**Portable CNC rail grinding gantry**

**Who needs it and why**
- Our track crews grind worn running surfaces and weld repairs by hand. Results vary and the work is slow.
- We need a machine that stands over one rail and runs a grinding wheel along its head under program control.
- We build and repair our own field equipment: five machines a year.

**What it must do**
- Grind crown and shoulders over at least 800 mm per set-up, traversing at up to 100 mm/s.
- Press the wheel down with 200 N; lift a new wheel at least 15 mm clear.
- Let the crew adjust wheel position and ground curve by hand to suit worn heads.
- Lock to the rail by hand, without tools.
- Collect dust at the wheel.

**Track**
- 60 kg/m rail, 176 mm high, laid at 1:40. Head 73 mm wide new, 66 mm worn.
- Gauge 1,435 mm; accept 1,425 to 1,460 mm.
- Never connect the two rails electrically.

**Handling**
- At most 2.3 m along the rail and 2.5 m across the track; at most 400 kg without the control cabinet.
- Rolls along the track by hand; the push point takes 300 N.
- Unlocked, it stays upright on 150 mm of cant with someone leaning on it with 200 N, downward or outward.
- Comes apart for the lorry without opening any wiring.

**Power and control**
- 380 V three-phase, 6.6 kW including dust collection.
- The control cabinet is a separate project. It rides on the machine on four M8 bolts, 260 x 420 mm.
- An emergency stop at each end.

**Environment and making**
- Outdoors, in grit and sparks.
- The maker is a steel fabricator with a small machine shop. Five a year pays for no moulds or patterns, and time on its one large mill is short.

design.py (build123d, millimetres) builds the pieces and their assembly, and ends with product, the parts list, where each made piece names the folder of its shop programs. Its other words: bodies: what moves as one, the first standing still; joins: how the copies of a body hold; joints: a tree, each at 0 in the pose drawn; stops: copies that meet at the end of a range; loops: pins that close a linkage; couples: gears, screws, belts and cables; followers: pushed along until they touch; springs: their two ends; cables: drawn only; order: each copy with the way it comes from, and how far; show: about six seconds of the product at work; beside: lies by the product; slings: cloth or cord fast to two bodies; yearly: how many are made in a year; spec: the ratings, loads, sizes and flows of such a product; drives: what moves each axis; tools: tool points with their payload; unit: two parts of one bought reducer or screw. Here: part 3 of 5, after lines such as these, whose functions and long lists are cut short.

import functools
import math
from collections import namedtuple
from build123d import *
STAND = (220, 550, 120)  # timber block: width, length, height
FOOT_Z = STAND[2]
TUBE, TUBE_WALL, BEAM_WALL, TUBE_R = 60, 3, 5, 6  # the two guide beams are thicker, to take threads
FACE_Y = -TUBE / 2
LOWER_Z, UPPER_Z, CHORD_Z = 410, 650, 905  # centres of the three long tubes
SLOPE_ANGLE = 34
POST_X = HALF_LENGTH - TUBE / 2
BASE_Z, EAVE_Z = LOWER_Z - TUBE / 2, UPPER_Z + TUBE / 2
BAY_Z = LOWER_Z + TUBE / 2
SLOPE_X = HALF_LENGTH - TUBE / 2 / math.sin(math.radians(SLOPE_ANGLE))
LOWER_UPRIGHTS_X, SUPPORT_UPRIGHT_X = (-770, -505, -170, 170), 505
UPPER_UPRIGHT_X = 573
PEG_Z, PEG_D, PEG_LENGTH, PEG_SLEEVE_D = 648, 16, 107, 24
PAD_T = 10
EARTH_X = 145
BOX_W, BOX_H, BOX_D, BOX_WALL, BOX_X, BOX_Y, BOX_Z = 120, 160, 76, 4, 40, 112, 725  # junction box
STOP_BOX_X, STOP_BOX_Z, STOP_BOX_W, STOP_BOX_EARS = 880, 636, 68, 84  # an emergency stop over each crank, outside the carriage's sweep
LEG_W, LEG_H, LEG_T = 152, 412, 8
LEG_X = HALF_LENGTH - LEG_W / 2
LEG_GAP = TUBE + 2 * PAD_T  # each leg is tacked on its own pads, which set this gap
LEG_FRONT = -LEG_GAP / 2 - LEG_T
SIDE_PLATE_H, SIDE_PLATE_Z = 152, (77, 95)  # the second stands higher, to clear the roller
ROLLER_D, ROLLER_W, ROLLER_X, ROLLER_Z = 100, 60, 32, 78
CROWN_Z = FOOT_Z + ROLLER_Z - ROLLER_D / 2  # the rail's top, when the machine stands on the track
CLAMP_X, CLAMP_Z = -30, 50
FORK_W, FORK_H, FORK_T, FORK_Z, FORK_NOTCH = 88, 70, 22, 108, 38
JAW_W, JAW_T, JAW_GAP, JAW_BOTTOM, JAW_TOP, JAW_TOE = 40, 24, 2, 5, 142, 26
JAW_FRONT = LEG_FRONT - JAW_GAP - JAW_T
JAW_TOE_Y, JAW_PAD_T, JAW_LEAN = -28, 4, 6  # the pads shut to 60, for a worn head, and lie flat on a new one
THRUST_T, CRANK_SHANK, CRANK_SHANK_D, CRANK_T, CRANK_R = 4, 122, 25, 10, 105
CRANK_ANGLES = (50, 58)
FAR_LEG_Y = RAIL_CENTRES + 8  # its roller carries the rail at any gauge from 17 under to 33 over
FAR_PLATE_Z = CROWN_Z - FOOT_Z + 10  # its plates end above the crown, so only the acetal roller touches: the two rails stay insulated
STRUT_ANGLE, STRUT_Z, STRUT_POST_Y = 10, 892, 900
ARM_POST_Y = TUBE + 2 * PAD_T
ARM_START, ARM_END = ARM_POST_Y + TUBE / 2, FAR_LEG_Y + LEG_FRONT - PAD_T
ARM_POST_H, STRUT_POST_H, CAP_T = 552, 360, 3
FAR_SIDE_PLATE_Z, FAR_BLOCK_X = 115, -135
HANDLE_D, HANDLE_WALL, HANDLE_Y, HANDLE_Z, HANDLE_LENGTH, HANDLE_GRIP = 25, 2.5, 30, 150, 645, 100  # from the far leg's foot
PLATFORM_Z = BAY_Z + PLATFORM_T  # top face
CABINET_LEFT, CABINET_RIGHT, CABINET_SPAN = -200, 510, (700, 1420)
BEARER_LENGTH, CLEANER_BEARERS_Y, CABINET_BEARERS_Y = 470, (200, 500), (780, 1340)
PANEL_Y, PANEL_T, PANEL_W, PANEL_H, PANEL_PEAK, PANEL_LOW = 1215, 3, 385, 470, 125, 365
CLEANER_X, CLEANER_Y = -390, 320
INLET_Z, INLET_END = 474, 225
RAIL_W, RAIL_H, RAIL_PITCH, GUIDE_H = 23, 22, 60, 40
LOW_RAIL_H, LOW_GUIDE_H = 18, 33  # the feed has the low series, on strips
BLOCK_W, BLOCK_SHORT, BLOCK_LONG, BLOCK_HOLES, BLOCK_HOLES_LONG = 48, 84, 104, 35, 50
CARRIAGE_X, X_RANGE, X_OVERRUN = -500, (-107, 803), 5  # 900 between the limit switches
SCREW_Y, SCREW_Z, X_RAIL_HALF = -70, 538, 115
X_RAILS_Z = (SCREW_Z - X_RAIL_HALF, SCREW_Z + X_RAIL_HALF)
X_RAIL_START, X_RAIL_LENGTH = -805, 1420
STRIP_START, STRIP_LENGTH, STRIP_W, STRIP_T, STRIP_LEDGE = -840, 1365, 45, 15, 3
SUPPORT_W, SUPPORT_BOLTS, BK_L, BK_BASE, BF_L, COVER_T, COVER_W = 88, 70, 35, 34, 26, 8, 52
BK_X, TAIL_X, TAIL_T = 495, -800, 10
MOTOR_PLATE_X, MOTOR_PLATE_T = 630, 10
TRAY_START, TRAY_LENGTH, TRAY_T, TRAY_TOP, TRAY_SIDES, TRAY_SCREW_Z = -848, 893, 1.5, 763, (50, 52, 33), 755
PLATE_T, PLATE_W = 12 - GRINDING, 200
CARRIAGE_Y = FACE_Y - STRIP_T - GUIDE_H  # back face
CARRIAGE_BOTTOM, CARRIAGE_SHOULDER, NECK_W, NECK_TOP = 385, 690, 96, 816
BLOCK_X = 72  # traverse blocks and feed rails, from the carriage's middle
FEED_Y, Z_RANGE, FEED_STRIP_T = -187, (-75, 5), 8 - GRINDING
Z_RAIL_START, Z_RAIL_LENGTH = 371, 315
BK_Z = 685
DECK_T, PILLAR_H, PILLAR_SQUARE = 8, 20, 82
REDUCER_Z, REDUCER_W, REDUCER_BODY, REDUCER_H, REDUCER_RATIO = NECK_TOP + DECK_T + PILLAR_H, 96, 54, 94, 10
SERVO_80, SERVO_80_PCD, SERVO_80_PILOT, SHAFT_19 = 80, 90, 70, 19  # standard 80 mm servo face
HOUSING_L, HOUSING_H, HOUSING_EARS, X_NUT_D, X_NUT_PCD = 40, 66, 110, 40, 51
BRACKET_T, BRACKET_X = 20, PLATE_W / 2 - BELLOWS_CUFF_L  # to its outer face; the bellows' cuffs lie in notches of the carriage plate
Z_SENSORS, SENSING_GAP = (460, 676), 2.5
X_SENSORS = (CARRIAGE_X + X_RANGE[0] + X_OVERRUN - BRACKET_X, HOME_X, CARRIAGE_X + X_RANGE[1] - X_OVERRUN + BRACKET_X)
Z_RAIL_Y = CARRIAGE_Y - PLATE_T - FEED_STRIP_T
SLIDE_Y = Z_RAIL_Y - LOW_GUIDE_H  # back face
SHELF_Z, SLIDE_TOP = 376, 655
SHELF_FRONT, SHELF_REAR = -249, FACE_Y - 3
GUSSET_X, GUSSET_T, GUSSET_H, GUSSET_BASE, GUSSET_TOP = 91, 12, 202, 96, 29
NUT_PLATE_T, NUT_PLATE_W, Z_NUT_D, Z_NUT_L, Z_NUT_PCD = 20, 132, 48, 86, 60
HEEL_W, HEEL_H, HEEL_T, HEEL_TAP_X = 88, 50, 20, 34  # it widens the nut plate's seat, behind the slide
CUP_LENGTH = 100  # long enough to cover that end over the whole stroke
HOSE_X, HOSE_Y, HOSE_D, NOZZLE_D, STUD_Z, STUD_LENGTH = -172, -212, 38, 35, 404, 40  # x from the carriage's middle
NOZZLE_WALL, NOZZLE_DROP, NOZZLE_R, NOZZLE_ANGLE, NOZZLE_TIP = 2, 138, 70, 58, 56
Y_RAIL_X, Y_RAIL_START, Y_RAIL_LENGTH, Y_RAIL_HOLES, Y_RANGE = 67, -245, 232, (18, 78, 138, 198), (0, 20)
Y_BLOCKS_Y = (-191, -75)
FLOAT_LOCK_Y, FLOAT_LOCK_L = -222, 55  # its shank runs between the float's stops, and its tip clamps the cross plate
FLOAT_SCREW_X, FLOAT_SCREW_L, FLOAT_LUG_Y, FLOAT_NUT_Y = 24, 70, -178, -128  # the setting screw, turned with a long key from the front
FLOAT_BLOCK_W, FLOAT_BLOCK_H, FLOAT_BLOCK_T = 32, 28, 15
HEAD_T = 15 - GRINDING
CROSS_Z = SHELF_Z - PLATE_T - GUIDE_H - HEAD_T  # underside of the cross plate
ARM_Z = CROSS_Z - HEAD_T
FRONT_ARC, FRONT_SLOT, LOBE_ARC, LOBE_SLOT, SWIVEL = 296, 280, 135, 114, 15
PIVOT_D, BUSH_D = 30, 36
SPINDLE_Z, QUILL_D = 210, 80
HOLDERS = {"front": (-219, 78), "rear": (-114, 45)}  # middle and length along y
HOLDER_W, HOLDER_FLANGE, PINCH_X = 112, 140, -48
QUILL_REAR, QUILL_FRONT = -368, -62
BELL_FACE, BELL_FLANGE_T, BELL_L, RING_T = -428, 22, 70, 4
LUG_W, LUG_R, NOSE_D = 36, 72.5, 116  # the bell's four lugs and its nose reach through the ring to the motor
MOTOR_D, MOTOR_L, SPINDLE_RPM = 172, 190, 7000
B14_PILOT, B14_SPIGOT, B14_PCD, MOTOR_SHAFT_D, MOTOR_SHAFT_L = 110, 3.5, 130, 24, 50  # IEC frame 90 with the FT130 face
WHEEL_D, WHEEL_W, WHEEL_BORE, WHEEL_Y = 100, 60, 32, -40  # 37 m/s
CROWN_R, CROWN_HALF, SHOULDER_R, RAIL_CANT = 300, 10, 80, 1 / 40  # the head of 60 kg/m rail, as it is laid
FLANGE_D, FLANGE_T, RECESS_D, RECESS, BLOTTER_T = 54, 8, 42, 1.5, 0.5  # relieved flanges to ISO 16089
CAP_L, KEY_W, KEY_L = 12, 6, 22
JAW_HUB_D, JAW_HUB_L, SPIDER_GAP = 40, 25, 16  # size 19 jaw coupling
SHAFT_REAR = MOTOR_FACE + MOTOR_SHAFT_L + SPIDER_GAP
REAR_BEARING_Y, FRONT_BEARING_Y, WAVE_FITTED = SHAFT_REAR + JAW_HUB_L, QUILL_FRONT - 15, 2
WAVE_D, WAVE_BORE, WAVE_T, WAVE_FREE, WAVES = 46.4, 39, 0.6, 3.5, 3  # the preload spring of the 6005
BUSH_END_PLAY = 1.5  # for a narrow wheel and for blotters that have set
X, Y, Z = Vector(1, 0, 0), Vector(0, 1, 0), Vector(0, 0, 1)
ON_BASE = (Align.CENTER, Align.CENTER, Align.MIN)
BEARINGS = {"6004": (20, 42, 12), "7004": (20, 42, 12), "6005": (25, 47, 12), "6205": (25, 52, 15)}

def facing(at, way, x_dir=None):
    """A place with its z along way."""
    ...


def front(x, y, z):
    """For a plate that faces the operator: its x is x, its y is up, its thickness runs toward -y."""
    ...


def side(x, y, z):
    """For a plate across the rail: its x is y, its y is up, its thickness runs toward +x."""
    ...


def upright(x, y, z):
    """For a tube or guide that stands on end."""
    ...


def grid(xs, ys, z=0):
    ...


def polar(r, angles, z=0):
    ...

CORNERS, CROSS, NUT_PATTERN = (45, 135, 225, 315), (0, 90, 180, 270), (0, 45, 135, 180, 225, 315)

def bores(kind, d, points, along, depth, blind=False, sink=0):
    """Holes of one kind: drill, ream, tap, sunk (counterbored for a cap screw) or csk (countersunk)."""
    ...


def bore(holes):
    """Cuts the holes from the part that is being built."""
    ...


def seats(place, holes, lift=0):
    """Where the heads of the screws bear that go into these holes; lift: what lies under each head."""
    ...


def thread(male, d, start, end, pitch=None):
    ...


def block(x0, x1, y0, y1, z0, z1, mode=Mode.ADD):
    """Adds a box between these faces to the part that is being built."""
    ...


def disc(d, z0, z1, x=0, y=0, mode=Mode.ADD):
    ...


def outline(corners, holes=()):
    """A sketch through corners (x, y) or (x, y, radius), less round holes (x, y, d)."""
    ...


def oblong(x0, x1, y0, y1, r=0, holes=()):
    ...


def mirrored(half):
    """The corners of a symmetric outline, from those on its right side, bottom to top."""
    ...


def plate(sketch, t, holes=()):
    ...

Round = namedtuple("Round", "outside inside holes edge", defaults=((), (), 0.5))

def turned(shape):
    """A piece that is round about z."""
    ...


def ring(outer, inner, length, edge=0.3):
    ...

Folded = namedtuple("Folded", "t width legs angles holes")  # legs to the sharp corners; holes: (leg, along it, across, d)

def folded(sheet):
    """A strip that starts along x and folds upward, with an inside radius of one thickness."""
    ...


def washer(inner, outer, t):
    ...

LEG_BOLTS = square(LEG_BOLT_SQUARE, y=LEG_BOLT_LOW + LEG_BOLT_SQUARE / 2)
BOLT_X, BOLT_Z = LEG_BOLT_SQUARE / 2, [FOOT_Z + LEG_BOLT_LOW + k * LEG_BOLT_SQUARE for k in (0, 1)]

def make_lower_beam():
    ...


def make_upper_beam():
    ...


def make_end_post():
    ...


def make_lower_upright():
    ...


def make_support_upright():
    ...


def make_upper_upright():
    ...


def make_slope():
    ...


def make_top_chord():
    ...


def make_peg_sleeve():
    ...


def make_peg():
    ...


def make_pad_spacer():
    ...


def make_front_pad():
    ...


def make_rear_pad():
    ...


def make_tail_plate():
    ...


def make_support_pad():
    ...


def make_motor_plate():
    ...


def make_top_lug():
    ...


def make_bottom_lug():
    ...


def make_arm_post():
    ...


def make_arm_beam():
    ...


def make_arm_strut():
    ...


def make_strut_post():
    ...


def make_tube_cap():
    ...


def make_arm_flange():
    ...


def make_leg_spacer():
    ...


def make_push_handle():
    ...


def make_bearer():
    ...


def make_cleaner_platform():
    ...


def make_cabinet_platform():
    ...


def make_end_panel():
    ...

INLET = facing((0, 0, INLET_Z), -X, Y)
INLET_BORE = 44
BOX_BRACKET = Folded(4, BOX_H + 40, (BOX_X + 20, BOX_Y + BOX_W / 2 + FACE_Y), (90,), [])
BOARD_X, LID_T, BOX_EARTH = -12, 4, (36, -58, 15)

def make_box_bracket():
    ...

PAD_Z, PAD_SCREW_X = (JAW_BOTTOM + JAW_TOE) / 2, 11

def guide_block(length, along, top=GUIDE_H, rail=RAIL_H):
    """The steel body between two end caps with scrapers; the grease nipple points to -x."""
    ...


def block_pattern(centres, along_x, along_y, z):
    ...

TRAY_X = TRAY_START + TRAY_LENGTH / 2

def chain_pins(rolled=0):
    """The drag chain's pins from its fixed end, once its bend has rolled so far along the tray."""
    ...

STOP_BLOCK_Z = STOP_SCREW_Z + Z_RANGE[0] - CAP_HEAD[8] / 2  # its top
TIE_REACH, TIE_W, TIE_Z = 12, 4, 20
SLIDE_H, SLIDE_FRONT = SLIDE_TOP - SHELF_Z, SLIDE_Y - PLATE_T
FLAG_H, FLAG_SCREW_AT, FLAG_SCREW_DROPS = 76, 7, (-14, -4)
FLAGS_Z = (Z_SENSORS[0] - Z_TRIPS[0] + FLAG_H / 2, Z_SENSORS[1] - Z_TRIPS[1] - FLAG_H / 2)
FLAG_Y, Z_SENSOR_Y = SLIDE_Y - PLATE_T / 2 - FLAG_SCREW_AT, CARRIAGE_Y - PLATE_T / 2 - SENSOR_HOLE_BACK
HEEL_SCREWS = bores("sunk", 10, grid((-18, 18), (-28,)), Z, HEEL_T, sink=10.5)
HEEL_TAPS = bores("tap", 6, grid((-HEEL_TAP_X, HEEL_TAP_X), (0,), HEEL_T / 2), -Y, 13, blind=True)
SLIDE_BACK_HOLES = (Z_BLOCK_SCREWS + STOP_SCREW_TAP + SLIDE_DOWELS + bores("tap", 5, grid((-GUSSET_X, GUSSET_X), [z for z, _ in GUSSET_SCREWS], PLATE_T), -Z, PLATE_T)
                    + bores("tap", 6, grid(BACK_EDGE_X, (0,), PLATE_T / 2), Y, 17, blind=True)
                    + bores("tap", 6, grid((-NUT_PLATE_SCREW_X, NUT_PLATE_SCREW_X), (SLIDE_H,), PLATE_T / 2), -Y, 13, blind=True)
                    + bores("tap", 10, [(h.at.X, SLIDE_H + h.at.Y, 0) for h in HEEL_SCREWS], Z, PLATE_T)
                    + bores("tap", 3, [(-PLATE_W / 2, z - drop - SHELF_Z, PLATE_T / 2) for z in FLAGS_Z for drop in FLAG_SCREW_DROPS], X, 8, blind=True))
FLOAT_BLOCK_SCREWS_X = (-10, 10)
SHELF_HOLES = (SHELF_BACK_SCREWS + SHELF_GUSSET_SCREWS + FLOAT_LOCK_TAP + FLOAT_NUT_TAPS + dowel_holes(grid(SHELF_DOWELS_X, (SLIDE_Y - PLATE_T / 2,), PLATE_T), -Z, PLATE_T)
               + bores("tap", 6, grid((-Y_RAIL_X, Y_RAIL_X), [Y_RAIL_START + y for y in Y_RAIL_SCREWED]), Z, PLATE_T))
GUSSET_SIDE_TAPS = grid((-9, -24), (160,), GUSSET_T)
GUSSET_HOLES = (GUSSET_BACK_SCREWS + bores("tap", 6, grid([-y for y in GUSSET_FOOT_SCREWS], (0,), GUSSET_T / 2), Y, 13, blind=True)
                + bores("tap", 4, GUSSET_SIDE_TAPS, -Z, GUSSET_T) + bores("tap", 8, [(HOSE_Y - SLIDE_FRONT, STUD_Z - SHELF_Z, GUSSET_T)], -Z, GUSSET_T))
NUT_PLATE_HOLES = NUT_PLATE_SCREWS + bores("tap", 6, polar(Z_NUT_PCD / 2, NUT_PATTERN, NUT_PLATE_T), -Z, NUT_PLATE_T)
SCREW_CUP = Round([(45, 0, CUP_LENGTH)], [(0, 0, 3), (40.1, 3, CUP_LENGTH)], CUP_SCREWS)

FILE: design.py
HOSE_STUD = Round([(8, -11, -2.5), (6, -2.5, 0), (16, 0, STUD_LENGTH)], holes=bores("tap", 6, [(0, 0, STUD_LENGTH)], -Z, 12, blind=True))
HOSE_GUARD = Folded(2, 30, (34, 46), (90,), [(0, -x - 2, 0, 4.5) for x, _, _ in GUSSET_SIDE_TAPS])
FLAG = Folded(2, FLAG_H, (Z_SENSOR_Y - SENSING_GAP - FLAG_Y, 19), (90,), [(0, FLAG_SCREW_AT, drop, 3.4) for drop in FLAG_SCREW_DROPS])
CLIP_Z, CLIP_H, CUFF_D, CUFF_H, CUFF_SQUEEZE = 366, 20, 44, 56, 1
NOZZLE_TOP = CLIP_Z + CUFF_H - 12
HOSE_PATH = [(0, 0, 0), (0, 2, 60), (-3, 7, 155), (2, 17, 246), (12, 25, 323), (38, 39, 380), (76, 62, 442), (110, 89, 499), (165, 104, 552)]  # from the cuff's top
HOSE_END_WAY, HOSE_SPIGOT = Vector(3, 1, 5).normalized(), 25
CLEANER_HOSE_PATH = [(-722, 315, 897), (-771, 300, 849), (-796, 280, 795), (-799, 245, 734), (-785, 192, 698), (-755, 140, 720), (-718, 125, 788), (-667, 135, 846), (-617, 150, 921),
                     (-575, 160, 1010), (-540, 152, 1075), (-492, 112, 1118), (-450, 42, 1130), (-438, -30, 1108), (-456, -82, 1062)]  # its end is plugged onto the head's hose


def slide_back_outline(stock=0):
    return oblong(-PLATE_W / 2, PLATE_W / 2, -stock, SLIDE_H + stock)


def make_slide_back():
    return plate(slide_back_outline(), PLATE_T, SLIDE_BACK_HOLES)


def heel_outline(stock=0):
    return oblong(-HEEL_W / 2, HEEL_W / 2, -HEEL_H, stock)


def make_heel():
    return plate(heel_outline(), HEEL_T, HEEL_SCREWS + HEEL_TAPS)


def shelf_outline():
    """Two windows let the feed rails reach down to their full length."""
    with BuildSketch() as sketch:
        add(oblong(-PLATE_W / 2, PLATE_W / 2, SHELF_FRONT, SHELF_REAR, 1))
        for x in (-BLOCK_X, BLOCK_X):
            add(oblong(x - RAIL_W / 2 - 3, x + RAIL_W / 2 + 3, Z_RAIL_Y - LOW_RAIL_H - 3, Z_RAIL_Y + 3, 3), mode=Mode.SUBTRACT)
    return sketch.sketch


def make_shelf():
    return plate(shelf_outline(), PLATE_T, SHELF_HOLES)


def gusset_outline(stock=0):
    return outline([(-GUSSET_BASE, -stock), (stock, -stock), (stock, GUSSET_H), (-GUSSET_TOP, GUSSET_H), (-GUSSET_TOP, GUSSET_H - 26), (-GUSSET_BASE, 9)])


def make_gusset():
    return plate(gusset_outline(), GUSSET_T, GUSSET_HOLES)


def nut_plate_outline():
    w, back = NUT_PLATE_W / 2, SLIDE_Y - FEED_Y
    return outline(mirrored([(w - 21, -35), (w, -14), (w, back + 0.7), (HEEL_W / 2, back + 0.7, 3), (HEEL_W / 2, back + HEEL_T)]), [(0, 0, 30)])


def make_nut_plate():
    return plate(nut_plate_outline(), NUT_PLATE_T, NUT_PLATE_HOLES)


def make_screw_cup():
    return turned(SCREW_CUP)


def make_hose_stud():
    return turned(HOSE_STUD)


def make_hose_guard():
    return folded(HOSE_GUARD)


def make_flag():
    return folded(FLAG)


CONTACT_SCREWS = bores("drill", 4.5, [(x, y, 4) for x, y, _ in GUSSET_SIDE_TAPS], -Z, 4)


def make_contact_sensor():
    with BuildPart() as part:
        extrude(oblong(-52, -3, 70, 168, 3), 4)
        extrude(oblong(-52, -20, 70, 132, 5), 26)
        bore(CONTACT_SCREWS)
    return part.part


NOZZLE_REACH = NOZZLE_R * math.tan(math.radians(NOZZLE_ANGLE / 2))
NOZZLE_CORNER, NOZZLE_WAY = Vector(0, 0, -NOZZLE_DROP - NOZZLE_REACH), -Z.rotate(Axis.X, NOZZLE_ANGLE)
NOZZLE_MOUTH = NOZZLE_CORNER + NOZZLE_WAY * (NOZZLE_REACH + NOZZLE_TIP)


def make_nozzle():
    with BuildPart() as part:
        with BuildLine() as path:
            FilletPolyline((0, 0, 0), NOZZLE_CORNER, NOZZLE_MOUTH, radius=NOZZLE_R)
        with BuildSketch():
            Circle(NOZZLE_D / 2)
            Circle(NOZZLE_D / 2 - NOZZLE_WALL, mode=Mode.SUBTRACT)
        sweep(path=path.line)
    return part.part


def make_hose_clip():
    """A band round the hose's cuff, with its T-bolt and a tongue that is screwed to the stud."""
    tongue = -GUSSET_X - GUSSET_T / 2 - STUD_LENGTH - HOSE_X
    with BuildPart() as part:
        disc(CUFF_D + 3, 0, CLIP_H)
        block(CUFF_D / 2 - 2, tongue, -8, 8, 0, CLIP_H)
        block(tongue - 3, tongue, -8, 8, 0, STUD_Z - CLIP_Z + 8)
        add(facing((-14, -CUFF_D / 2 - 4, CLIP_H / 2), X) * turned(Round([(11, 0, 12), (6, 12, 26), (11, 26, 34)])))
        disc(CUFF_D - CUFF_SQUEEZE, 0, CLIP_H, mode=Mode.SUBTRACT)
        bore(bores("drill", 6.6, [(tongue, 0, STUD_Z - CLIP_Z)], -X, 3))
    return part.part


def ribbed_hose(points, start_way, end_way):
    path = Edge.make_spline([Vector(p) for p in points], tangents=[start_way, end_way], scale=False)
    count, planes, across = 4 * round(path.length / 16), [], Y
    for k in range(count + 1):
        way = path % (k / count)
        across = (across - way * across.dot(way)).normalized()
        planes.append(Plane(origin=path @ (k / count), x_dir=across, z_dir=way))
    with BuildPart() as part:
        add(Solid.make_loft([Wire.make_circle(HOSE_D / 2 - 2.2 * (k % 2), plane) for k, plane in enumerate(planes)], ruled=True))
        add(Solid.make_loft([Wire.make_circle(HOSE_D / 2 - 4, plane) for plane in planes[::4]], ruled=True), mode=Mode.SUBTRACT)
    return part.part


def make_hose():
    """Ribbed suction hose with a moulded cuff below and a plain spigot above."""
    points = [Vector(p) + Z * CUFF_H for p in HOSE_PATH]
    with BuildPart() as part:
        add(ribbed_hose(points, Z, HOSE_END_WAY))
        add(turned(Round([(CUFF_D, 0, 34), (CUFF_D + 3, 34, 48), (CUFF_D - 3, 48, CUFF_H)], [(NOZZLE_D - CUFF_SQUEEZE, 0, NOZZLE_TOP - CLIP_Z), (HOSE_D - 8, NOZZLE_TOP - CLIP_Z, CUFF_H)])))
        add(facing(points[-1], HOSE_END_WAY) * turned(Round([(HOSE_D + 1, -1, HOSE_SPIGOT)], [(HOSE_D - 9, -1, HOSE_SPIGOT)])))
    return part.part


def make_cleaner_hose():
    """The cleaner's own hose, whose loop pays out as the carriage runs; it is drawn in the machine's frame."""
    inlet = Pos(CLEANER_X, CLEANER_Y, PLATFORM_Z) * INLET * Pos(0, 0, INLET_END)
    head = facing(Vector(CARRIAGE_X + HOSE_X, HOSE_Y, CLIP_Z + CUFF_H) + HOSE_PATH[-1], HOSE_END_WAY)
    with BuildPart() as part:
        add(ribbed_hose([(inlet * Pos(0, 0, 46)).position, *CLEANER_HOSE_PATH, (head * Pos(0, 0, 49)).position], -X, -HOSE_END_WAY))
        add(inlet * turned(Round([(INLET_BORE + CUFF_SQUEEZE, -25, 0), (50, 0, 47)], [(HOSE_D - 8, -25, 47)])))
        add(head * turned(Round([(CUFF_D + 3, 2, 50)], [(HOSE_D + 1 - CUFF_SQUEEZE, 2, HOSE_SPIGOT), (HOSE_D - 8, HOSE_SPIGOT, 50)])))
    return part.part


# ================================================================ cross slide and swivel; origins lie on the pivot
Y_BLOCKS = grid((-Y_RAIL_X, Y_RAIL_X), Y_BLOCKS_Y)
Y_BLOCK_SCREWS = bores("sunk", 6, block_pattern(Y_BLOCKS, BLOCK_HOLES, BLOCK_HOLES, 0), Z, HEAD_T, sink=6.5)
FLOAT_STOPS = bores("tap", 6, grid((0,), (FLOAT_LOCK_Y + 9, FLOAT_LOCK_Y - 9 - Y_RANGE[1]), HEAD_T), -Z, HEAD_T)
RIM_SCREWS = [h for a in (-108, -72) for h in bores("tap", 6, polar(FRONT_ARC, [a], HEAD_T / 2), -X.rotate(Axis.Z, a), 12, blind=True)]
FLOAT_LUG_TAPS = bores("tap", 5, grid([FLOAT_SCREW_X + x for x in FLOAT_BLOCK_SCREWS_X], (FLOAT_LUG_Y + FLOAT_BLOCK_T / 2,), HEAD_T), -Z, HEAD_T)
CROSS_PLATE_HOLES = Y_BLOCK_SCREWS + FLOAT_STOPS + RIM_SCREWS + FLOAT_LUG_TAPS
FLOAT_BLOCK_SCREWS = bores("drill", 5.5, grid(FLOAT_BLOCK_SCREWS_X, (FLOAT_BLOCK_H,), FLOAT_BLOCK_T / 2), -Y, FLOAT_BLOCK_H)
FLOAT_LUG_HOLES, FLOAT_NUT_HOLES = (FLOAT_BLOCK_SCREWS + bores(kind, d, [(0, GUIDE_H / 2, FLOAT_BLOCK_T)], -Z, FLOAT_BLOCK_T) for kind, d in (("drill", 8.2), ("tap", 8)))
LOCKS = ((FRONT_SLOT, 270), (LOBE_SLOT, 0), (LOBE_SLOT, 180))  # radius and direction of the three lock screws
WING_X, WING_Y, ARM_REAR = 126, (-100, 14), 62
HOLDER_BOLT_X, FLAP_SCREWS_Y, GUARD_SCREWS_X = 60, (-82, -30), (-45, 45)
LOCK_TAPS = [h for r, a in LOCKS for h in bores("tap", 10, polar(r, [a], HEAD_T), -Z, HEAD_T)]
PIVOT_SPIGOT = 20


def holder_rows(length):
    return (-length / 2 + 12, length / 2 - 12)


HOLDER_SCREWS = bores("sunk", 8, [(x, middle + y, HEAD_T) for middle, length in HOLDERS.values() for x, y, _ in grid((-HOLDER_BOLT_X, HOLDER_BOLT_X), holder_rows(length))], -Z, HEAD_T, sink=8.5)
FLAP = Folded(2, 104, (26, 84), (70,), [(0, 9, s * (FLAP_SCREWS_Y[1] - FLAP_SCREWS_Y[0]) / 2, 5.5) for s in (-1, 1)])
GUARD_H = 107  # down to 8 over the rail at the lower switch
GUARD = Folded(2, 140, (24, GUARD_H), (90,), [(0, 9, x, 5.5) for x in GUARD_SCREWS_X])
CHEEK_X, CHEEK_Y, CHEEK_SCREWS_Y = 68, WHEEL_Y + WHEEL_W / 2, (-20, 20)
CENTRE_MARK = (1, GUARD_H - 6, 0, 4)  # a sight hole in the wheel's middle plane, to set it over the crown
CHEEK = Folded(3, 70, (26, GUARD_H), (90,), [*((0, 9, y, 5.5) for y in CHEEK_SCREWS_Y), CENTRE_MARK])  # the two enclose the wheel's rim
SWIVEL_ARM_HOLES = (LOCK_TAPS + HOLDER_SCREWS + bores("ream", PIVOT_SPIGOT, [(0, 0, HEAD_T)], -Z, HEAD_T)
                    + bores("tap", 5, grid([s * (CHEEK_X - CHEEK.legs[0] + 9) for s in (-1, 1)], [CHEEK_Y + y for y in CHEEK_SCREWS_Y], HEAD_T), -Z, HEAD_T)
                    + bores("tap", 5, grid([s * (WING_X - FLAP.legs[0] + 9) for s in (-1, 1)], FLAP_SCREWS_Y, HEAD_T) + grid(GUARD_SCREWS_X, (ARM_REAR - GUARD.legs[0] + 9,), HEAD_T), -Z, HEAD_T))
PIVOT = Round([(PIVOT_SPIGOT - 0.02, 0.5, HEAD_T), (PIVOT_D - 0.08, HEAD_T, 2 * HEAD_T + 0.1), (48, 2 * HEAD_T + 0.1, 2 * HEAD_T + 6)], holes=bores("tap", 8, [(0, 0, 0.5)], Z, 20, blind=True))
PIVOT_BUSH = ring(BUSH_D + 0.04, PIVOT_D, HEAD_T - 0.2, 0.5)
HOLDER_TOP = ARM_Z - SPINDLE_Z


def cross_plate_outline():
    w, notch, rear = PLATE_W / 2, -45, 62
    with BuildSketch() as sketch:
        with Locations((0, -FRONT_ARC)):
            Rectangle(2 * w, FRONT_ARC, align=(Align.CENTER, Align.MIN))
        Circle(FRONT_ARC, mode=Mode.INTERSECT)
        add(Face(Wire.make_circle(LOBE_ARC)) & oblong(-FRONT_ARC, FRONT_ARC, notch, rear))
        for r, a in LOCKS:
            half = SWIVEL - math.degrees(0.5 / r)
            SlotArc(Edge.make_circle(r, start_angle=a - half, end_angle=a + half), 11, mode=Mode.SUBTRACT)
        Circle(BUSH_D / 2, mode=Mode.SUBTRACT)
    return sketch.sketch


def make_cross_plate():
    return plate(cross_plate_outline(), HEAD_T, CROSS_PLATE_HOLES)


def float_block_outline():
    return oblong(-FLOAT_BLOCK_W / 2, FLOAT_BLOCK_W / 2, 0, FLOAT_BLOCK_H, 1)


def make_float_lug():
    return plate(float_block_outline(), FLOAT_BLOCK_T, FLOAT_LUG_HOLES)


def make_float_nut():
    return plate(float_block_outline(), FLOAT_BLOCK_T, FLOAT_NUT_HOLES)


def swivel_arm_outline():
    w, nose = HOLDER_FLANGE / 2 + 4, HOLDERS["front"][0] - HOLDERS["front"][1] / 2 - 4
    return outline(mirrored([(17, -FRONT_ARC + 1, 2), (17, nose, 5), (w, nose, 2), (w, WING_Y[0] - 8, 8), (WING_X, WING_Y[0] - 8, 3), (WING_X, WING_Y[1], 3), (w, WING_Y[1], 8), (w, ARM_REAR, 3)]))


def make_swivel_arm():
    return plate(swivel_arm_outline(), HEAD_T, SWIVEL_ARM_HOLES)


def make_pivot():
    return turned(PIVOT)


def make_pivot_bush():
    return turned(PIVOT_BUSH)


def holder_outline():
    w, under = HOLDER_W / 2, HOLDER_TOP - 26
    return outline(mirrored([(24, -52), (w, -20), (w, under, 10.5), (HOLDER_FLANGE / 2, under), (HOLDER_FLANGE / 2, HOLDER_TOP)]), [(0, 0, QUILL_D)])


SLIT_W, PINCH_DROP = 2, 30


def pinch_screws(length):
    return bores("sunk", 6, [(PINCH_X, -PINCH_DROP - 6, length / 2 + z) for z in holder_rows(length)], Y, PINCH_DROP + 6, sink=PINCH_DROP + 6 - 15)


def holder_taps(length):
    return (bores("tap", 6, [(PINCH_X, 0, length / 2 + z) for z in holder_rows(length)], Y, 17, blind=True)
            + bores("tap", 8, [(x, HOLDER_TOP, length / 2 + z) for x, z, _ in grid((-HOLDER_BOLT_X, HOLDER_BOLT_X), holder_rows(length))], -Y, 16, blind=True))

def holder(length):
    """A slit clamp for the spindle tube."""
    with BuildPart() as part:
        extrude(holder_outline(), length)
        block(-HOLDER_W, 0, -SLIT_W / 2, SLIT_W / 2, 0, length, Mode.SUBTRACT)
        bore(pinch_screws(length) + holder_taps(length))
    return part.part


def make_front_holder():
    return holder(HOLDERS["front"][1])


def make_rear_holder():
    return holder(HOLDERS["rear"][1])


def make_flap():
    return folded(FLAP)


def make_guard_cheek():
    return folded(CHEEK)


def make_wheel_guard():
    return folded(GUARD)


# ================================================================ spindle; most pieces' z points toward the wheel
QUILL_L, QUILL_PCD = QUILL_FRONT - QUILL_REAR, 66
REAR_SEAT = REAR_BEARING_Y + BEARINGS["6005"][2] + WAVE_FITTED - QUILL_REAR
QUILL = Round([(QUILL_D, 0, QUILL_L)], [(47, 0, REAR_SEAT), (42, REAR_SEAT, QUILL_L - 15), (52, QUILL_L - 15, QUILL_L)],
              bores("tap", 6, polar(QUILL_PCD / 2, CROSS), Z, 15, blind=True) + bores("tap", 5, polar(QUILL_PCD / 2, CROSS, QUILL_L), -Z, 13, blind=True))
BELL_WEB = QUILL_REAR - BELL_FACE
BELL_SCREWS = bores("drill", 6.6, polar(QUILL_PCD / 2, CROSS, BELL_WEB - 12), Z, 12)
MOTOR_SCREWS = bores("drill", 9, polar(B14_PCD / 2, CORNERS, BELL_FLANGE_T), -Z, BELL_FLANGE_T)
BELL = Round([(MOTOR_D - 4, -RING_T, BELL_FLANGE_T), (108, BELL_FLANGE_T, BELL_L)],
             [(B14_PILOT + 0.04, -RING_T, 0), (86, 0, BELL_WEB - 12), (46, BELL_WEB - 12, BELL_WEB), (QUILL_D + 0.04, BELL_WEB, BELL_L)], BELL_SCREWS + MOTOR_SCREWS)
CAP_SCREWS = bores("sunk", 5, polar(QUILL_PCD / 2, CROSS, CAP_L), -Z, CAP_L, sink=5.5)
NOSE_CAP = Round([(QUILL_D, 0, CAP_L)], [(41, 0, 4), (45, 4, CAP_L)], CAP_SCREWS)
INNER_L, OUTER_L, FLANGE_BORE = WHEEL_Y - BLOTTER_T - QUILL_FRONT, 16, 20.03
INNER_FLANGE = Round([(32, 0, INNER_L - FLANGE_T), (FLANGE_D, INNER_L - FLANGE_T, INNER_L)], [(FLANGE_BORE, 0, INNER_L - RECESS), (RECESS_D, INNER_L - RECESS, INNER_L)])
OUTER_FLANGE = Round([(FLANGE_D, 0, FLANGE_T), (32, FLANGE_T, OUTER_L)], [(RECESS_D, 0, RECESS), (FLANGE_BORE, RECESS, OUTER_L)])
WHEEL_BUSH = ring(WHEEL_BORE - 0.1, FLANGE_BORE, WHEEL_W + 2 * (BLOTTER_T + RECESS) - BUSH_END_PLAY, 0.5)  # it centres the wheel, and leaves the flanges free to clamp it
OUTER_FLANGE_Y = WHEEL_Y + WHEEL_W + BLOTTER_T
WHEEL_NUT_Y = OUTER_FLANGE_Y + OUTER_L  # the wheel turns the way that tightens its nut
SHAFT_STEPS = [(SHAFT_19, SHAFT_REAR, REAR_BEARING_Y + 0.5), (25.01, REAR_BEARING_Y + 0.5, REAR_BEARING_Y + 12), (31, REAR_BEARING_Y + 12, FRONT_BEARING_Y),
               (25.01, FRONT_BEARING_Y, QUILL_FRONT - 0.5), (20, QUILL_FRONT - 0.5, WHEEL_NUT_Y - 4), (17.6, WHEEL_NUT_Y - 4, WHEEL_NUT_Y - 1), (20, WHEEL_NUT_Y - 1, WHEEL_NUT_Y + 12),
               (17, WHEEL_NUT_Y + 12, WHEEL_NUT_Y + 21)]
FLATS, FLATS_L = 14, 8  # a spanner holds the shaft here while the wheel is changed
SHAFT = Round([(d, a - SHAFT_REAR, b - SHAFT_REAR) for d, a, b in SHAFT_STEPS])
SHAFT_THREAD = thread(True, 20, WHEEL_NUT_Y - 1 - SHAFT_REAR, WHEEL_NUT_Y + 12 - SHAFT_REAR, 1.5)
KEY_AT, KEY_DEPTH, KEY_STAND = 13, 3.5, 2.8  # DIN 6885 key 6 x 6: from the shaft's end, and its depth in shaft and hub
KEY_SEAT_W = KEY_W - 0.02
SHAFT_KEYS = [(SHAFT_19, SHAFT_REAR + KEY_AT), (20, WHEEL_Y - 5), (20, OUTER_FLANGE_Y - 1)]  # shaft size and place: for the coupling and for each flange
WHEEL_KEYWAY = 10 + KEY_STAND
MOTOR_KEY_W, MOTOR_KEY_H, MOTOR_KEY_L, MOTOR_KEY_FLOOR, MOTOR_KEYWAY = 8, 7, 40, MOTOR_SHAFT_D / 2 - 4, MOTOR_SHAFT_D / 2 + 3.3  # DIN 6885 key 8 x 7
MOTOR_TAPS = bores("tap", 8, polar(B14_PCD / 2, CORNERS), -Z, 14)
PLUG_AT = (80, -52, -82)
SPIDER_T, SPIDER_BORE, SPIDER_RING = 12, 18, 22


def key_shape(width, length=KEY_L, height=KEY_W):
    """It lies on x = 0, along z."""
    with BuildPart() as part:
        with BuildSketch(Plane.YZ):
            SlotOverall(length, width, rotation=90)
        extrude(amount=height)
    return part.part


def make_key():
    return key_shape(KEY_W)


def make_motor_key():
    return key_shape(MOTOR_KEY_W, MOTOR_KEY_L, MOTOR_KEY_H)


def make_quill():
    return turned(QUILL)


def ring_seat(d, play=0):
    """What lies between the bell's nose and its lugs, out to d."""
    with BuildSketch() as lugs:
        with PolarLocations(d / 2, 4, CORNERS[0]):
            Rectangle(d / 2, LUG_W + 2 * play)
        Circle(LUG_R - play, mode=Mode.SUBTRACT)
    with BuildSketch() as sketch:
        Circle(d / 2)
        Circle(NOSE_D / 2 + play, mode=Mode.SUBTRACT)
        add(lugs.sketch, mode=Mode.SUBTRACT)
    return sketch.sketch


def make_bell():
    with BuildPart() as part:
        add(turned(BELL))
        extrude(ring_seat(MOTOR_D), RING_T, dir=-Z, mode=Mode.SUBTRACT)
    return part.part


def make_nose_cap():
    return turned(NOSE_CAP)


def make_spindle_shaft():
    end = SHAFT.outside[-1][2]
    with BuildPart() as part:
        add(turned(SHAFT))
        for d, y in SHAFT_KEYS:
            add(Pos(d / 2 - KEY_DEPTH, 0, y - SHAFT_REAR) * key_shape(KEY_SEAT_W), mode=Mode.SUBTRACT)
        for s in (-1, 1):
            block(s * FLATS / 2, s * FLATS, -FLATS, FLATS, end - FLATS_L, end, Mode.SUBTRACT)
    return part.part


def with_keyway(shape, top, width=KEY_W):
    with BuildPart() as part:
        add(turned(shape))
        block(0, top, -width / 2 - 0.01, width / 2 + 0.01, 0, shape.outside[-1][2], Mode.SUBTRACT)
    return part.part


def sectors(inner_d, angles, half=15):
    """Jaws or arms of the coupling, each a twelfth of a turn wide."""
    with BuildSketch() as sketch:
        for a in angles:
            Polygon((0, 0), *[p[:2] for p in polar(JAW_HUB_D, (a - half, a + half))], align=None)
        Circle(JAW_HUB_D / 2, mode=Mode.INTERSECT)
        Circle(inner_d / 2, mode=Mode.SUBTRACT)
    return sketch.sketch


def jaw_hub(outside, shaft, keyway, key, first_jaw):
    with BuildPart() as part:
        add(with_keyway(Round(outside, [(shaft - 0.02, 0, JAW_HUB_L)], edge=0.3), keyway, key))
        extrude(Plane.XY.offset(JAW_HUB_L - 1) * sectors(MOTOR_SHAFT_D + 1, range(first_jaw, 360, 120)), (SPIDER_GAP + SPIDER_T) / 2 + 1, dir=Z)
    return part.part


def make_motor_hub():
    return jaw_hub([(JAW_HUB_D, 0, JAW_HUB_L)], MOTOR_SHAFT_D, MOTOR_KEYWAY, MOTOR_KEY_W, 60)


def make_spindle_hub():
    """Its neck backs the rear bearing's inner ring."""
    return jaw_hub([(32, 0, JAW_HUB_L - 5), (JAW_HUB_D, JAW_HUB_L - 5, JAW_HUB_L)], SHAFT_19, SHAFT_19 / 2 + KEY_STAND, KEY_W, 0)


def make_spider():
    """Its arms are a little thicker than their room, so the coupling has no backlash."""
    with BuildPart() as part:
        extrude(sectors(SPIDER_BORE, range(30, 360, 60), 15.4), SPIDER_T, dir=Z)
        disc(SPIDER_RING, 0, SPIDER_T)
        disc(SPIDER_BORE, 0, SPIDER_T, mode=Mode.SUBTRACT)
    return part.part


def make_wave_washer():
    """Pressed down from its free height, it preloads the spindle's two bearings with about 125 N."""
    inner, outer, t, count = WAVE_BORE / 2, WAVE_D / 2, WAVE_T, 8 * WAVES
    rise = WAVE_FITTED + 0.3 - t  # it is drawn as fitted, a little into both seats

    def section(k):
        z = -0.15 + rise * (1 - math.cos(2 * math.pi * WAVES * k / count)) / 2
        return Wire.make_polygon([polar(r, [360 * k / count], z + dz)[0] for r, dz in ((inner, 0), (outer, 0), (outer, t), (inner, t))])

    with BuildPart() as part:
        for start in (0, count // 2):
            add(Solid.make_loft([section(start + k) for k in range(count // 2 + 1)], ruled=True))
    return part.part


def make_inner_flange():
    return with_keyway(INNER_FLANGE, WHEEL_KEYWAY)


def make_outer_flange():
    return with_keyway(OUTER_FLANGE, WHEEL_KEYWAY)


def make_wheel_bush():
    return with_keyway(WHEEL_BUSH, WHEEL_KEYWAY)


def crown_drop(y):
    """How far the rail's head lies under its crown, y from the middle."""
    rim = math.asin(CROWN_HALF / CROWN_R)
    if y <= CROWN_HALF:
        return CROWN_R - math.sqrt(CROWN_R ** 2 - y ** 2)
    return crown_drop(CROWN_HALF) + SHOULDER_R * math.cos(rim) - math.sqrt(SHOULDER_R ** 2 - (y - CROWN_HALF + SHOULDER_R * math.sin(rim)) ** 2)


def wheel_radius(y):
    """The rim is formed to the crown and shoulders of a rail that leans toward the track's middle."""
    half = WHEEL_W / 2 - 2
    return WHEEL_D / 2 + crown_drop(abs(y)) - crown_drop(half) + (y - half) * RAIL_CANT


def make_wheel():
    half = WHEEL_W / 2 - 2
    shoulder, near, far = (CROWN_HALF, (CROWN_HALF + half) / 2, half), wheel_radius(-half), wheel_radius(half)
    with BuildPart() as part:
        with BuildSketch(Plane.XZ):
            with BuildLine():
                Polyline((near, 2), (near, 0), (WHEEL_BORE / 2, 0), (WHEEL_BORE / 2, WHEEL_W), (far, WHEEL_W), (far, WHEEL_W - 2))
                for arc in (shoulder, (-CROWN_HALF, 0, CROWN_HALF), [-y for y in shoulder]):
                    ThreePointArc(*[(wheel_radius(y), WHEEL_W / 2 + y) for y in arc])
            make_face()
        revolve(axis=Axis.Z)
    return part.part


def motor_ring_outline():
    with BuildSketch() as sketch:
        add(ring_seat(MOTOR_D - 2, 0.3))
        with Locations(*polar(B14_PCD / 2, CORNERS)):
            Circle(4.5, mode=Mode.SUBTRACT)
    return sketch.sketch


def make_motor_ring():
    return plate(motor_ring_outline(), RING_T)


def make_spindle_motor():
    """Smooth case, fan cowl with four curved vents round a boss, and terminal box; x is across, -y is up."""
    end = -MOTOR_L
    with BuildPart() as part:
        add(turned(Round([(MOTOR_D, end, end + 41), (MOTOR_D - 2, end + 41, end + 42), (MOTOR_D, end + 42, 0)], edge=1.2)))
        add(turned(Round([(B14_PILOT, -1, B14_SPIGOT)])))
        disc(122, end, end + 4, mode=Mode.SUBTRACT)
        add(turned(Round([(46, end - 2, end + 3), (96, end + 3, end + 5)], edge=1)))
        with BuildSketch(Plane.XY.offset(end + 4)):
            for a in CROSS:
                SlotArc(Edge.make_circle(54, start_angle=a - 28, end_angle=a + 28), 9)
        extrude(amount=14, mode=Mode.SUBTRACT)
        for x, y, _ in polar(54, CORNERS):
            disc(13, end - 1, end + 5, x, y)
        for x, y, _ in polar(76, (20, 110, 200, 290)):
            disc(9, end - 3, end + 1, x, y)
        extrude(Plane.YZ.offset(70) * oblong(-42, 42, end + 10, end + 104, 10), 50)
        fillet(part.edges().group_by(Axis.X)[-1], 5)
        disc(25.1, end + 30, B14_SPIGOT, mode=Mode.SUBTRACT)
        disc(81, end + 55, -25, mode=Mode.SUBTRACT)
        bore(MOTOR_TAPS)
    return part.part


def make_spindle_rotor():
    end = -MOTOR_L
    with BuildPart() as part:
        add(turned(Round([(25, end + 31, end + 55.5), (80, end + 55.5, -25.5), (25, -25.5, 0), (MOTOR_SHAFT_D, 0, MOTOR_SHAFT_L)])))
        add(Pos(MOTOR_KEY_FLOOR, 0, MOTOR_SHAFT_L / 2) * key_shape(MOTOR_KEY_W - 0.02, MOTOR_KEY_L), mode=Mode.SUBTRACT)
    return part.part


def make_motor_plug():
    return turned(Round([(14, 0, 10), (19, 10, 34), (22, 34, 48), (18, 48, 52), (22, 52, 58), (19, 58, 84), (14, 84, 96)], edge=1))


# ================================================================ what it stands on and works on
def baulk(size, r):
    with BuildPart() as part:
        Box(*size, align=ON_BASE)
        fillet(part.edges(), r)
    return part.part


def make_stand_block():
    return baulk(STAND, 5)


def make_far_block():
    """A notch clears the far leg's roller."""
    top, x = FOOT_Z + FAR_PLATE_Z, ROLLER_X - FAR_BLOCK_X
    with BuildPart() as part:
        add(baulk((STAND[1], STAND[0], top), 12))
        block(x - 34, x + 34, -STAND[0], STAND[0], CROWN_Z - 2, top, Mode.SUBTRACT)
    return part.part


def make_rail_sample():
    """60 kg/m rail: 176 high, head 73, web 16.5, foot 150."""
    half = [(75, 0, 2), (75, 12, 4), (40, 17, 20), (8.25, 29, 18), (8.25, 128, 18), (36.5, 138, 4), (35.4, 176, 13)]
    with BuildPart() as part:
        extrude(Plane.YZ * outline(mirrored(half)), 430, dir=X)
    return part.part


# ================================================================ where the pieces stand
SIDES = (Rot(), Rot(0, 0, 180))
LEGS = [Pos(x, 0, FOOT_Z) for x in (-LEG_X, LEG_X)]
FRONT_PLATES = [leg * front(0, -LEG_GAP / 2, 0) for leg in LEGS]
FAR_LEG = Pos(0, FAR_LEG_Y, FOOT_Z)
REAR_PLATES = [leg * front(0, -LEG_FRONT, 0) for leg in LEGS]
FAR_PLATES = [FAR_LEG * front(0, y, 0) for y in (-LEG_GAP / 2, -LEG_FRONT)]
SIDE_PLATES = [leg * side(-LEG_W / 2 - LEG_T, 0, SIDE_PLATE_Z[0]) for leg in LEGS] + [FAR_LEG * side(x, 0, FAR_SIDE_PLATE_Z) for x in (-LEG_W / 2 - LEG_T, LEG_W / 2)]
HANDLE = FAR_LEG * Pos(LEG_W / 2 + LEG_T + HANDLE_D / 2, HANDLE_Y, HANDLE_Z)
FORKS = [leg * front(CLAMP_X, LEG_FRONT, FORK_Z) for leg in LEGS]
JAWS = [leg * side(CLAMP_X - JAW_W / 2, 0, 0) for leg in LEGS]
JAW_PADS = [leg * place for leg in LEGS for place in (front(CLAMP_X, LEG_GAP / 2, PAD_Z), facing((CLAMP_X, JAW_TOE_Y, PAD_Z), Y.rotate(Axis.X, JAW_LEAN), X))]
CRANKS = [leg * front(CLAMP_X, JAW_FRONT - THRUST_T, CLAMP_Z) * Rot(0, 0, a) for leg, a in zip(LEGS, CRANK_ANGLES)]
GRIPS = [crank * Pos(x, 0, CRANK_SHANK + CRANK_T) for crank in CRANKS for x in (-CRANK_R, CRANK_R)]
ROLLERS = [leg * front(ROLLER_X, 0, ROLLER_Z) for leg in (*LEGS, FAR_LEG)]
ROLLER_BEARINGS = [r * Pos(0, 0, z) for r in ROLLERS for z in (-ROLLER_W / 2, ROLLER_W / 2 - BEARINGS["6004"][2])]
LEG_BOLT_PLACES = [leg * Pos(x, 0, z) for leg in (*LEGS, FAR_LEG) for x, z, _ in LEG_BOLTS]
LEG_HEADS = [p * facing((0, -LEG_FRONT, 0), Y) for p in LEG_BOLT_PLACES]
LEG_NUTS = [p * front(0, LEG_FRONT - PAD_T * (p.position.Y > 0), 0) for p in LEG_BOLT_PLACES]
ARM_FLANGES = [front(0, TUBE / 2 + 2 * PAD_T, z) for z in (LOWER_Z, CHORD_Z)]
BEARERS = [Pos(-TUBE / 2 - BEARER_LENGTH, y, LOWER_Z) for y in CLEANER_BEARERS_Y] + [Pos(TUBE / 2, y, LOWER_Z) for y in CABINET_BEARERS_Y]
BEARER_CAPS = [facing((s * (TUBE / 2 + BEARER_LENGTH), y, LOWER_Z), X * s) for s, ys in ((-1, CLEANER_BEARERS_Y), (1, CABINET_BEARERS_Y)) for y in ys]
CLEANER = Pos(CLEANER_X, CLEANER_Y, PLATFORM_Z)
BOX = side(BOX_X, BOX_Y, BOX_Z)
STOP_BOXES = [facing((s * STOP_BOX_X, -FACE_Y, STOP_BOX_Z), Y, -X) for s in (-1, 1)]
EARTHS = [facing((EARTH_X, -FACE_Y, LOWER_Z), Y, -X), BOX * Pos(BOX_EARTH)]
STRIPS = [front(STRIP_START, FACE_Y, z) for z in X_RAILS_Z]
X_RAILS = [front(X_RAIL_START, FACE_Y - STRIP_T, z) for z in X_RAILS_Z]
X_AXIS = facing((BK_X, SCREW_Y, SCREW_Z), X, Z)
Z_AXIS = Pos(CARRIAGE_X, FEED_Y, BK_Z) * Rot(0, 0, 180)
SUPPORTS = (X_AXIS, Z_AXIS)
TAIL = X_AXIS * Pos(0, 0, TAIL_X - TAIL_T - BF_L - BK_X)
X_MOTOR = side(MOTOR_PLATE_X + MOTOR_PLATE_T, SCREW_Y, SCREW_Z)
SLEEVES = (side(TAIL_X, SCREW_Y, SCREW_Z), X_AXIS * Rot(0, 180, 0))
BELLOWS = [facing((CARRIAGE_X + s * BRACKET_X, SCREW_Y, SCREW_Z), X * s, Y) for s in (-1, 1)]
TRAY_PLACE = facing((TRAY_X, FACE_Y, TRAY_TOP), -Y, -Z)
CHAIN_PINS = chain_pins()
CHAIN = [facing(a, (b - a).rotate(Axis.Y, 90), b - a) for a, b in zip(CHAIN_PINS, CHAIN_PINS[1:])]
SWITCHES = [Pos(x, FACE_Y, BAY_Z) for x in X_SENSORS] + [facing((CARRIAGE_X - PLATE_W / 2, Z_SENSOR_Y, z), -X, Z) for z in Z_SENSORS]
CARRIAGE = front(CARRIAGE_X, CARRIAGE_Y, SCREW_Z)
HOUSING = X_AXIS * Pos(0, 0, CARRIAGE_X - HOUSING_L / 2 - BK_X)
X_NUT = HOUSING * Pos(0, 0, HOUSING_L)
BRACKETS = [side(CARRIAGE_X + x, SCREW_Y, SCREW_Z) for x in (-BRACKET_X, BRACKET_X - BRACKET_T)]
Z_RAILS = [facing((CARRIAGE_X + x, Z_RAIL_Y, Z_RAIL_START), -Y, Z) for x in (-BLOCK_X, BLOCK_X)]
RISER = front(CARRIAGE_X, CARRIAGE_Y - PLATE_T, BK_Z)
STOP_BLOCK = front(CARRIAGE_X, CARRIAGE_Y - PLATE_T, STOP_BLOCK_Z)
DECK = Pos(CARRIAGE_X, FEED_Y, NECK_TOP)
TIES = [DECK * turn * Pos(PILLAR_SQUARE / 2, -PILLAR_SQUARE / 2, TIE_Z) for turn in SIDES]
REDUCER = Pos(CARRIAGE_X, FEED_Y, REDUCER_Z)
Z_MOTOR = REDUCER * Pos(0, 0, REDUCER_H)
SLIDE = front(CARRIAGE_X, SLIDE_Y, SHELF_Z)
SHELF = Pos(CARRIAGE_X, 0, SHELF_Z - PLATE_T)
GUSSETS = [side(CARRIAGE_X + x - GUSSET_T / 2, SLIDE_FRONT, SHELF_Z) for x in (-GUSSET_X, GUSSET_X)]
Z_NUT = Pos(CARRIAGE_X, FEED_Y, SLIDE_TOP)
CUP = Z_NUT * Pos(0, 0, -Z_NUT_L - CUP_LENGTH)
GUSSET_OUT = CARRIAGE_X - GUSSET_X - GUSSET_T / 2
HOSE_GUARD_PLACE = facing((GUSSET_OUT, SLIDE_FRONT - 2, SHELF_Z + GUSSET_SIDE_TAPS[0][1]), -X, -Y)
FLAGS = [facing((CARRIAGE_X - PLATE_W / 2, FLAG_Y, z), -X, Y) for z in FLAGS_Z]
HEEL = front(CARRIAGE_X, SLIDE_Y + HEEL_T, SLIDE_TOP)
CLIP, NOZZLE = (Pos(CARRIAGE_X + HOSE_X, HOSE_Y, z) for z in (CLIP_Z, NOZZLE_TOP))
Y_RAILS = [facing((CARRIAGE_X + x, Y_RAIL_START, SHELF_Z - PLATE_T), -Z, Y) for x in (-Y_RAIL_X, Y_RAIL_X)]
CROSS_PLATE = Pos(CARRIAGE_X, 0, CROSS_Z)
FLOAT_LUG = front(CARRIAGE_X + FLOAT_SCREW_X, FLOAT_LUG_Y + FLOAT_BLOCK_T, CROSS_Z + HEAD_T)
FLOAT_NUT = facing((CARRIAGE_X + FLOAT_SCREW_X, FLOAT_NUT_Y, SHELF_Z - PLATE_T), Y, X)
FLOAT_SCREW = FLOAT_LUG * Pos(0, GUIDE_H / 2, FLOAT_BLOCK_T)
ARM = Pos(CARRIAGE_X, 0, ARM_Z)
HOLDER_PLACES = {name: front(CARRIAGE_X, middle + length / 2, SPINDLE_Z) for name, (middle, length) in HOLDERS.items()}
FLAPS = [facing((CARRIAGE_X + s * (WING_X - FLAP.legs[0]), sum(FLAP_SCREWS_Y) / 2, ARM_Z), -Z, X * s) for s in (-1, 1)]
CHEEKS = [facing((CARRIAGE_X + s * (CHEEK_X - CHEEK.legs[0]), CHEEK_Y, ARM_Z), -Z, X * s) for s in (-1, 1)]
GUARD_PLACE = facing((CARRIAGE_X, ARM_REAR - GUARD.legs[0], ARM_Z), -Z, Y)


def on_spindle(y):
    return facing((CARRIAGE_X, y, SPINDLE_Z), Y, X)


def many(piece, places):
    return [place * piece for place in places]


def each(places, holes, lift=0):
    return [seat for place in places for seat in seats(place, holes, lift)]


def moved(places, x=0, y=0, z=0):
    return [place * Pos(x, y, z) for place in places]


def at_points(place, points, flip=False):
    return [place * Pos(p) * Rot(180 * flip, 0, 0) for p in points]


if __name__ == "__main__":
    bolt_washer = washer(10.5, 20, 2)
    short_block, long_block = guide_block(BLOCK_SHORT, BLOCK_HOLES), guide_block(BLOCK_LONG, BLOCK_HOLES_LONG, LOW_GUIDE_H, LOW_RAIL_H)
    assembly = Compound(children=[
        Pos(0, 0, LOWER_Z) * make_lower_beam(),  # Lower beam-1
        Pos(0, 0, UPPER_Z) * make_upper_beam(),  # Upper beam-1
        *many(make_end_post(), [s * upright(-POST_X, 0, BASE_Z) for s in SIDES]),  # End post
        *many(make_lower_upright(), [upright(x, 0, BAY_Z) for x in LOWER_UPRIGHTS_X]),  # Lower upright
        upright(SUPPORT_UPRIGHT_X, 0, BAY_Z) * make_support_upright(),  # Support upright-1
        *many(make_upper_upright(), [upright(-UPPER_UPRIGHT_X, 0, EAVE_Z), upright(0, 0, EAVE_Z), SIDES[1] * upright(-UPPER_UPRIGHT_X, 0, EAVE_Z)]),  # Upper upright
        *many(make_slope(), [s * Pos(-SLOPE_X, 0, EAVE_Z) * Rot(0, -SLOPE_ANGLE, 0) for s in SIDES]),  # Slope
        Pos(0, 0, CHORD_Z) * make_top_chord(),  # Top chord-1
        *many(make_peg_sleeve(), [front(x, -FACE_Y, PEG_Z) for x in (-POST_X, POST_X)]),  # Peg sleeve
        *many(make_peg(), [facing((x, s * TUBE / 2, PEG_Z), Y * s) for x in (-POST_X, POST_X) for s in (-1, 1)]),  # Peg
        *many(make_front_pad(), [front(-LEG_X, FACE_Y, FOOT_Z), SIDES[1] * front(-LEG_X, LEG_GAP / 2, FOOT_Z)]),  # Front pad
        *many(make_rear_pad(), [*(leg * front(0, LEG_GAP / 2, 0) for leg in LEGS), FAR_LEG * front(0, LEG_FRONT, 0)]),  # Rear pad
        *many(make_pad_spacer(), [front(s * (LEG_X - BOLT_X), -FACE_Y, BOLT_Z[1]) for s in (-1, 1)]),  # Pad spacer
        side(TAIL_X - TAIL_T, SCREW_Y, SCREW_Z) * make_tail_plate(),  # Tail plate-1
        front(BK_X, FACE_Y, SCREW_Z) * make_support_pad(),  # Support pad-1
        side(MOTOR_PLATE_X, SCREW_Y, SCREW_Z) * make_motor_plate(),  # Motor plate-1
        front(0, TUBE / 2 + PAD_T, LOWER_Z) * make_bottom_lug(),  # Bottom lug-1
        front(0, TUBE / 2 + PAD_T, CHORD_Z) * make_top_lug(),  # Top lug-1
        facing((BOX_X - BOX_BRACKET.legs[0], -FACE_Y, BOX_Z), Y, X) * make_box_bracket(),  # Box bracket-1

        upright(0, ARM_POST_Y, BASE_Z) * make_arm_post(),  # Arm post-1
        Pos(0, ARM_START, LOWER_Z) * Rot(0, 0, 90) * make_arm_beam(),  # Arm beam-1
        Pos(0, ARM_START, STRUT_Z) * Rot(0, 0, 90) * Rot(0, STRUT_ANGLE, 0) * make_arm_strut(),  # Arm strut-1
        upright(0, STRUT_POST_Y, BAY_Z) * make_strut_post(),  # Strut post-1
        *many(make_tube_cap(), [Pos(0, ARM_POST_Y, BASE_Z + ARM_POST_H), Pos(0, STRUT_POST_Y, BAY_Z + STRUT_POST_H), *BEARER_CAPS]),  # Tube cap
        *many(make_arm_flange(), ARM_FLANGES),  # Arm flange
        *many(make_bearer(), BEARERS),  # Bearer
        Pos(0, 0, BAY_Z) * make_cleaner_platform(),  # Cleaner platform-1
        Pos(0, 0, BAY_Z) * make_cabinet_platform(),  # Cabinet platform-1
        front(CABINET_LEFT + 5, PANEL_Y + PANEL_T, PLATFORM_Z) * make_end_panel(),  # End panel-1
        *many(make_leg_spacer(), [p * front(0, LEG_GAP / 2, 0) for p in LEG_BOLT_PLACES[-4:]]),  # Leg spacer
        HANDLE * make_push_handle(),  # Push handle-1
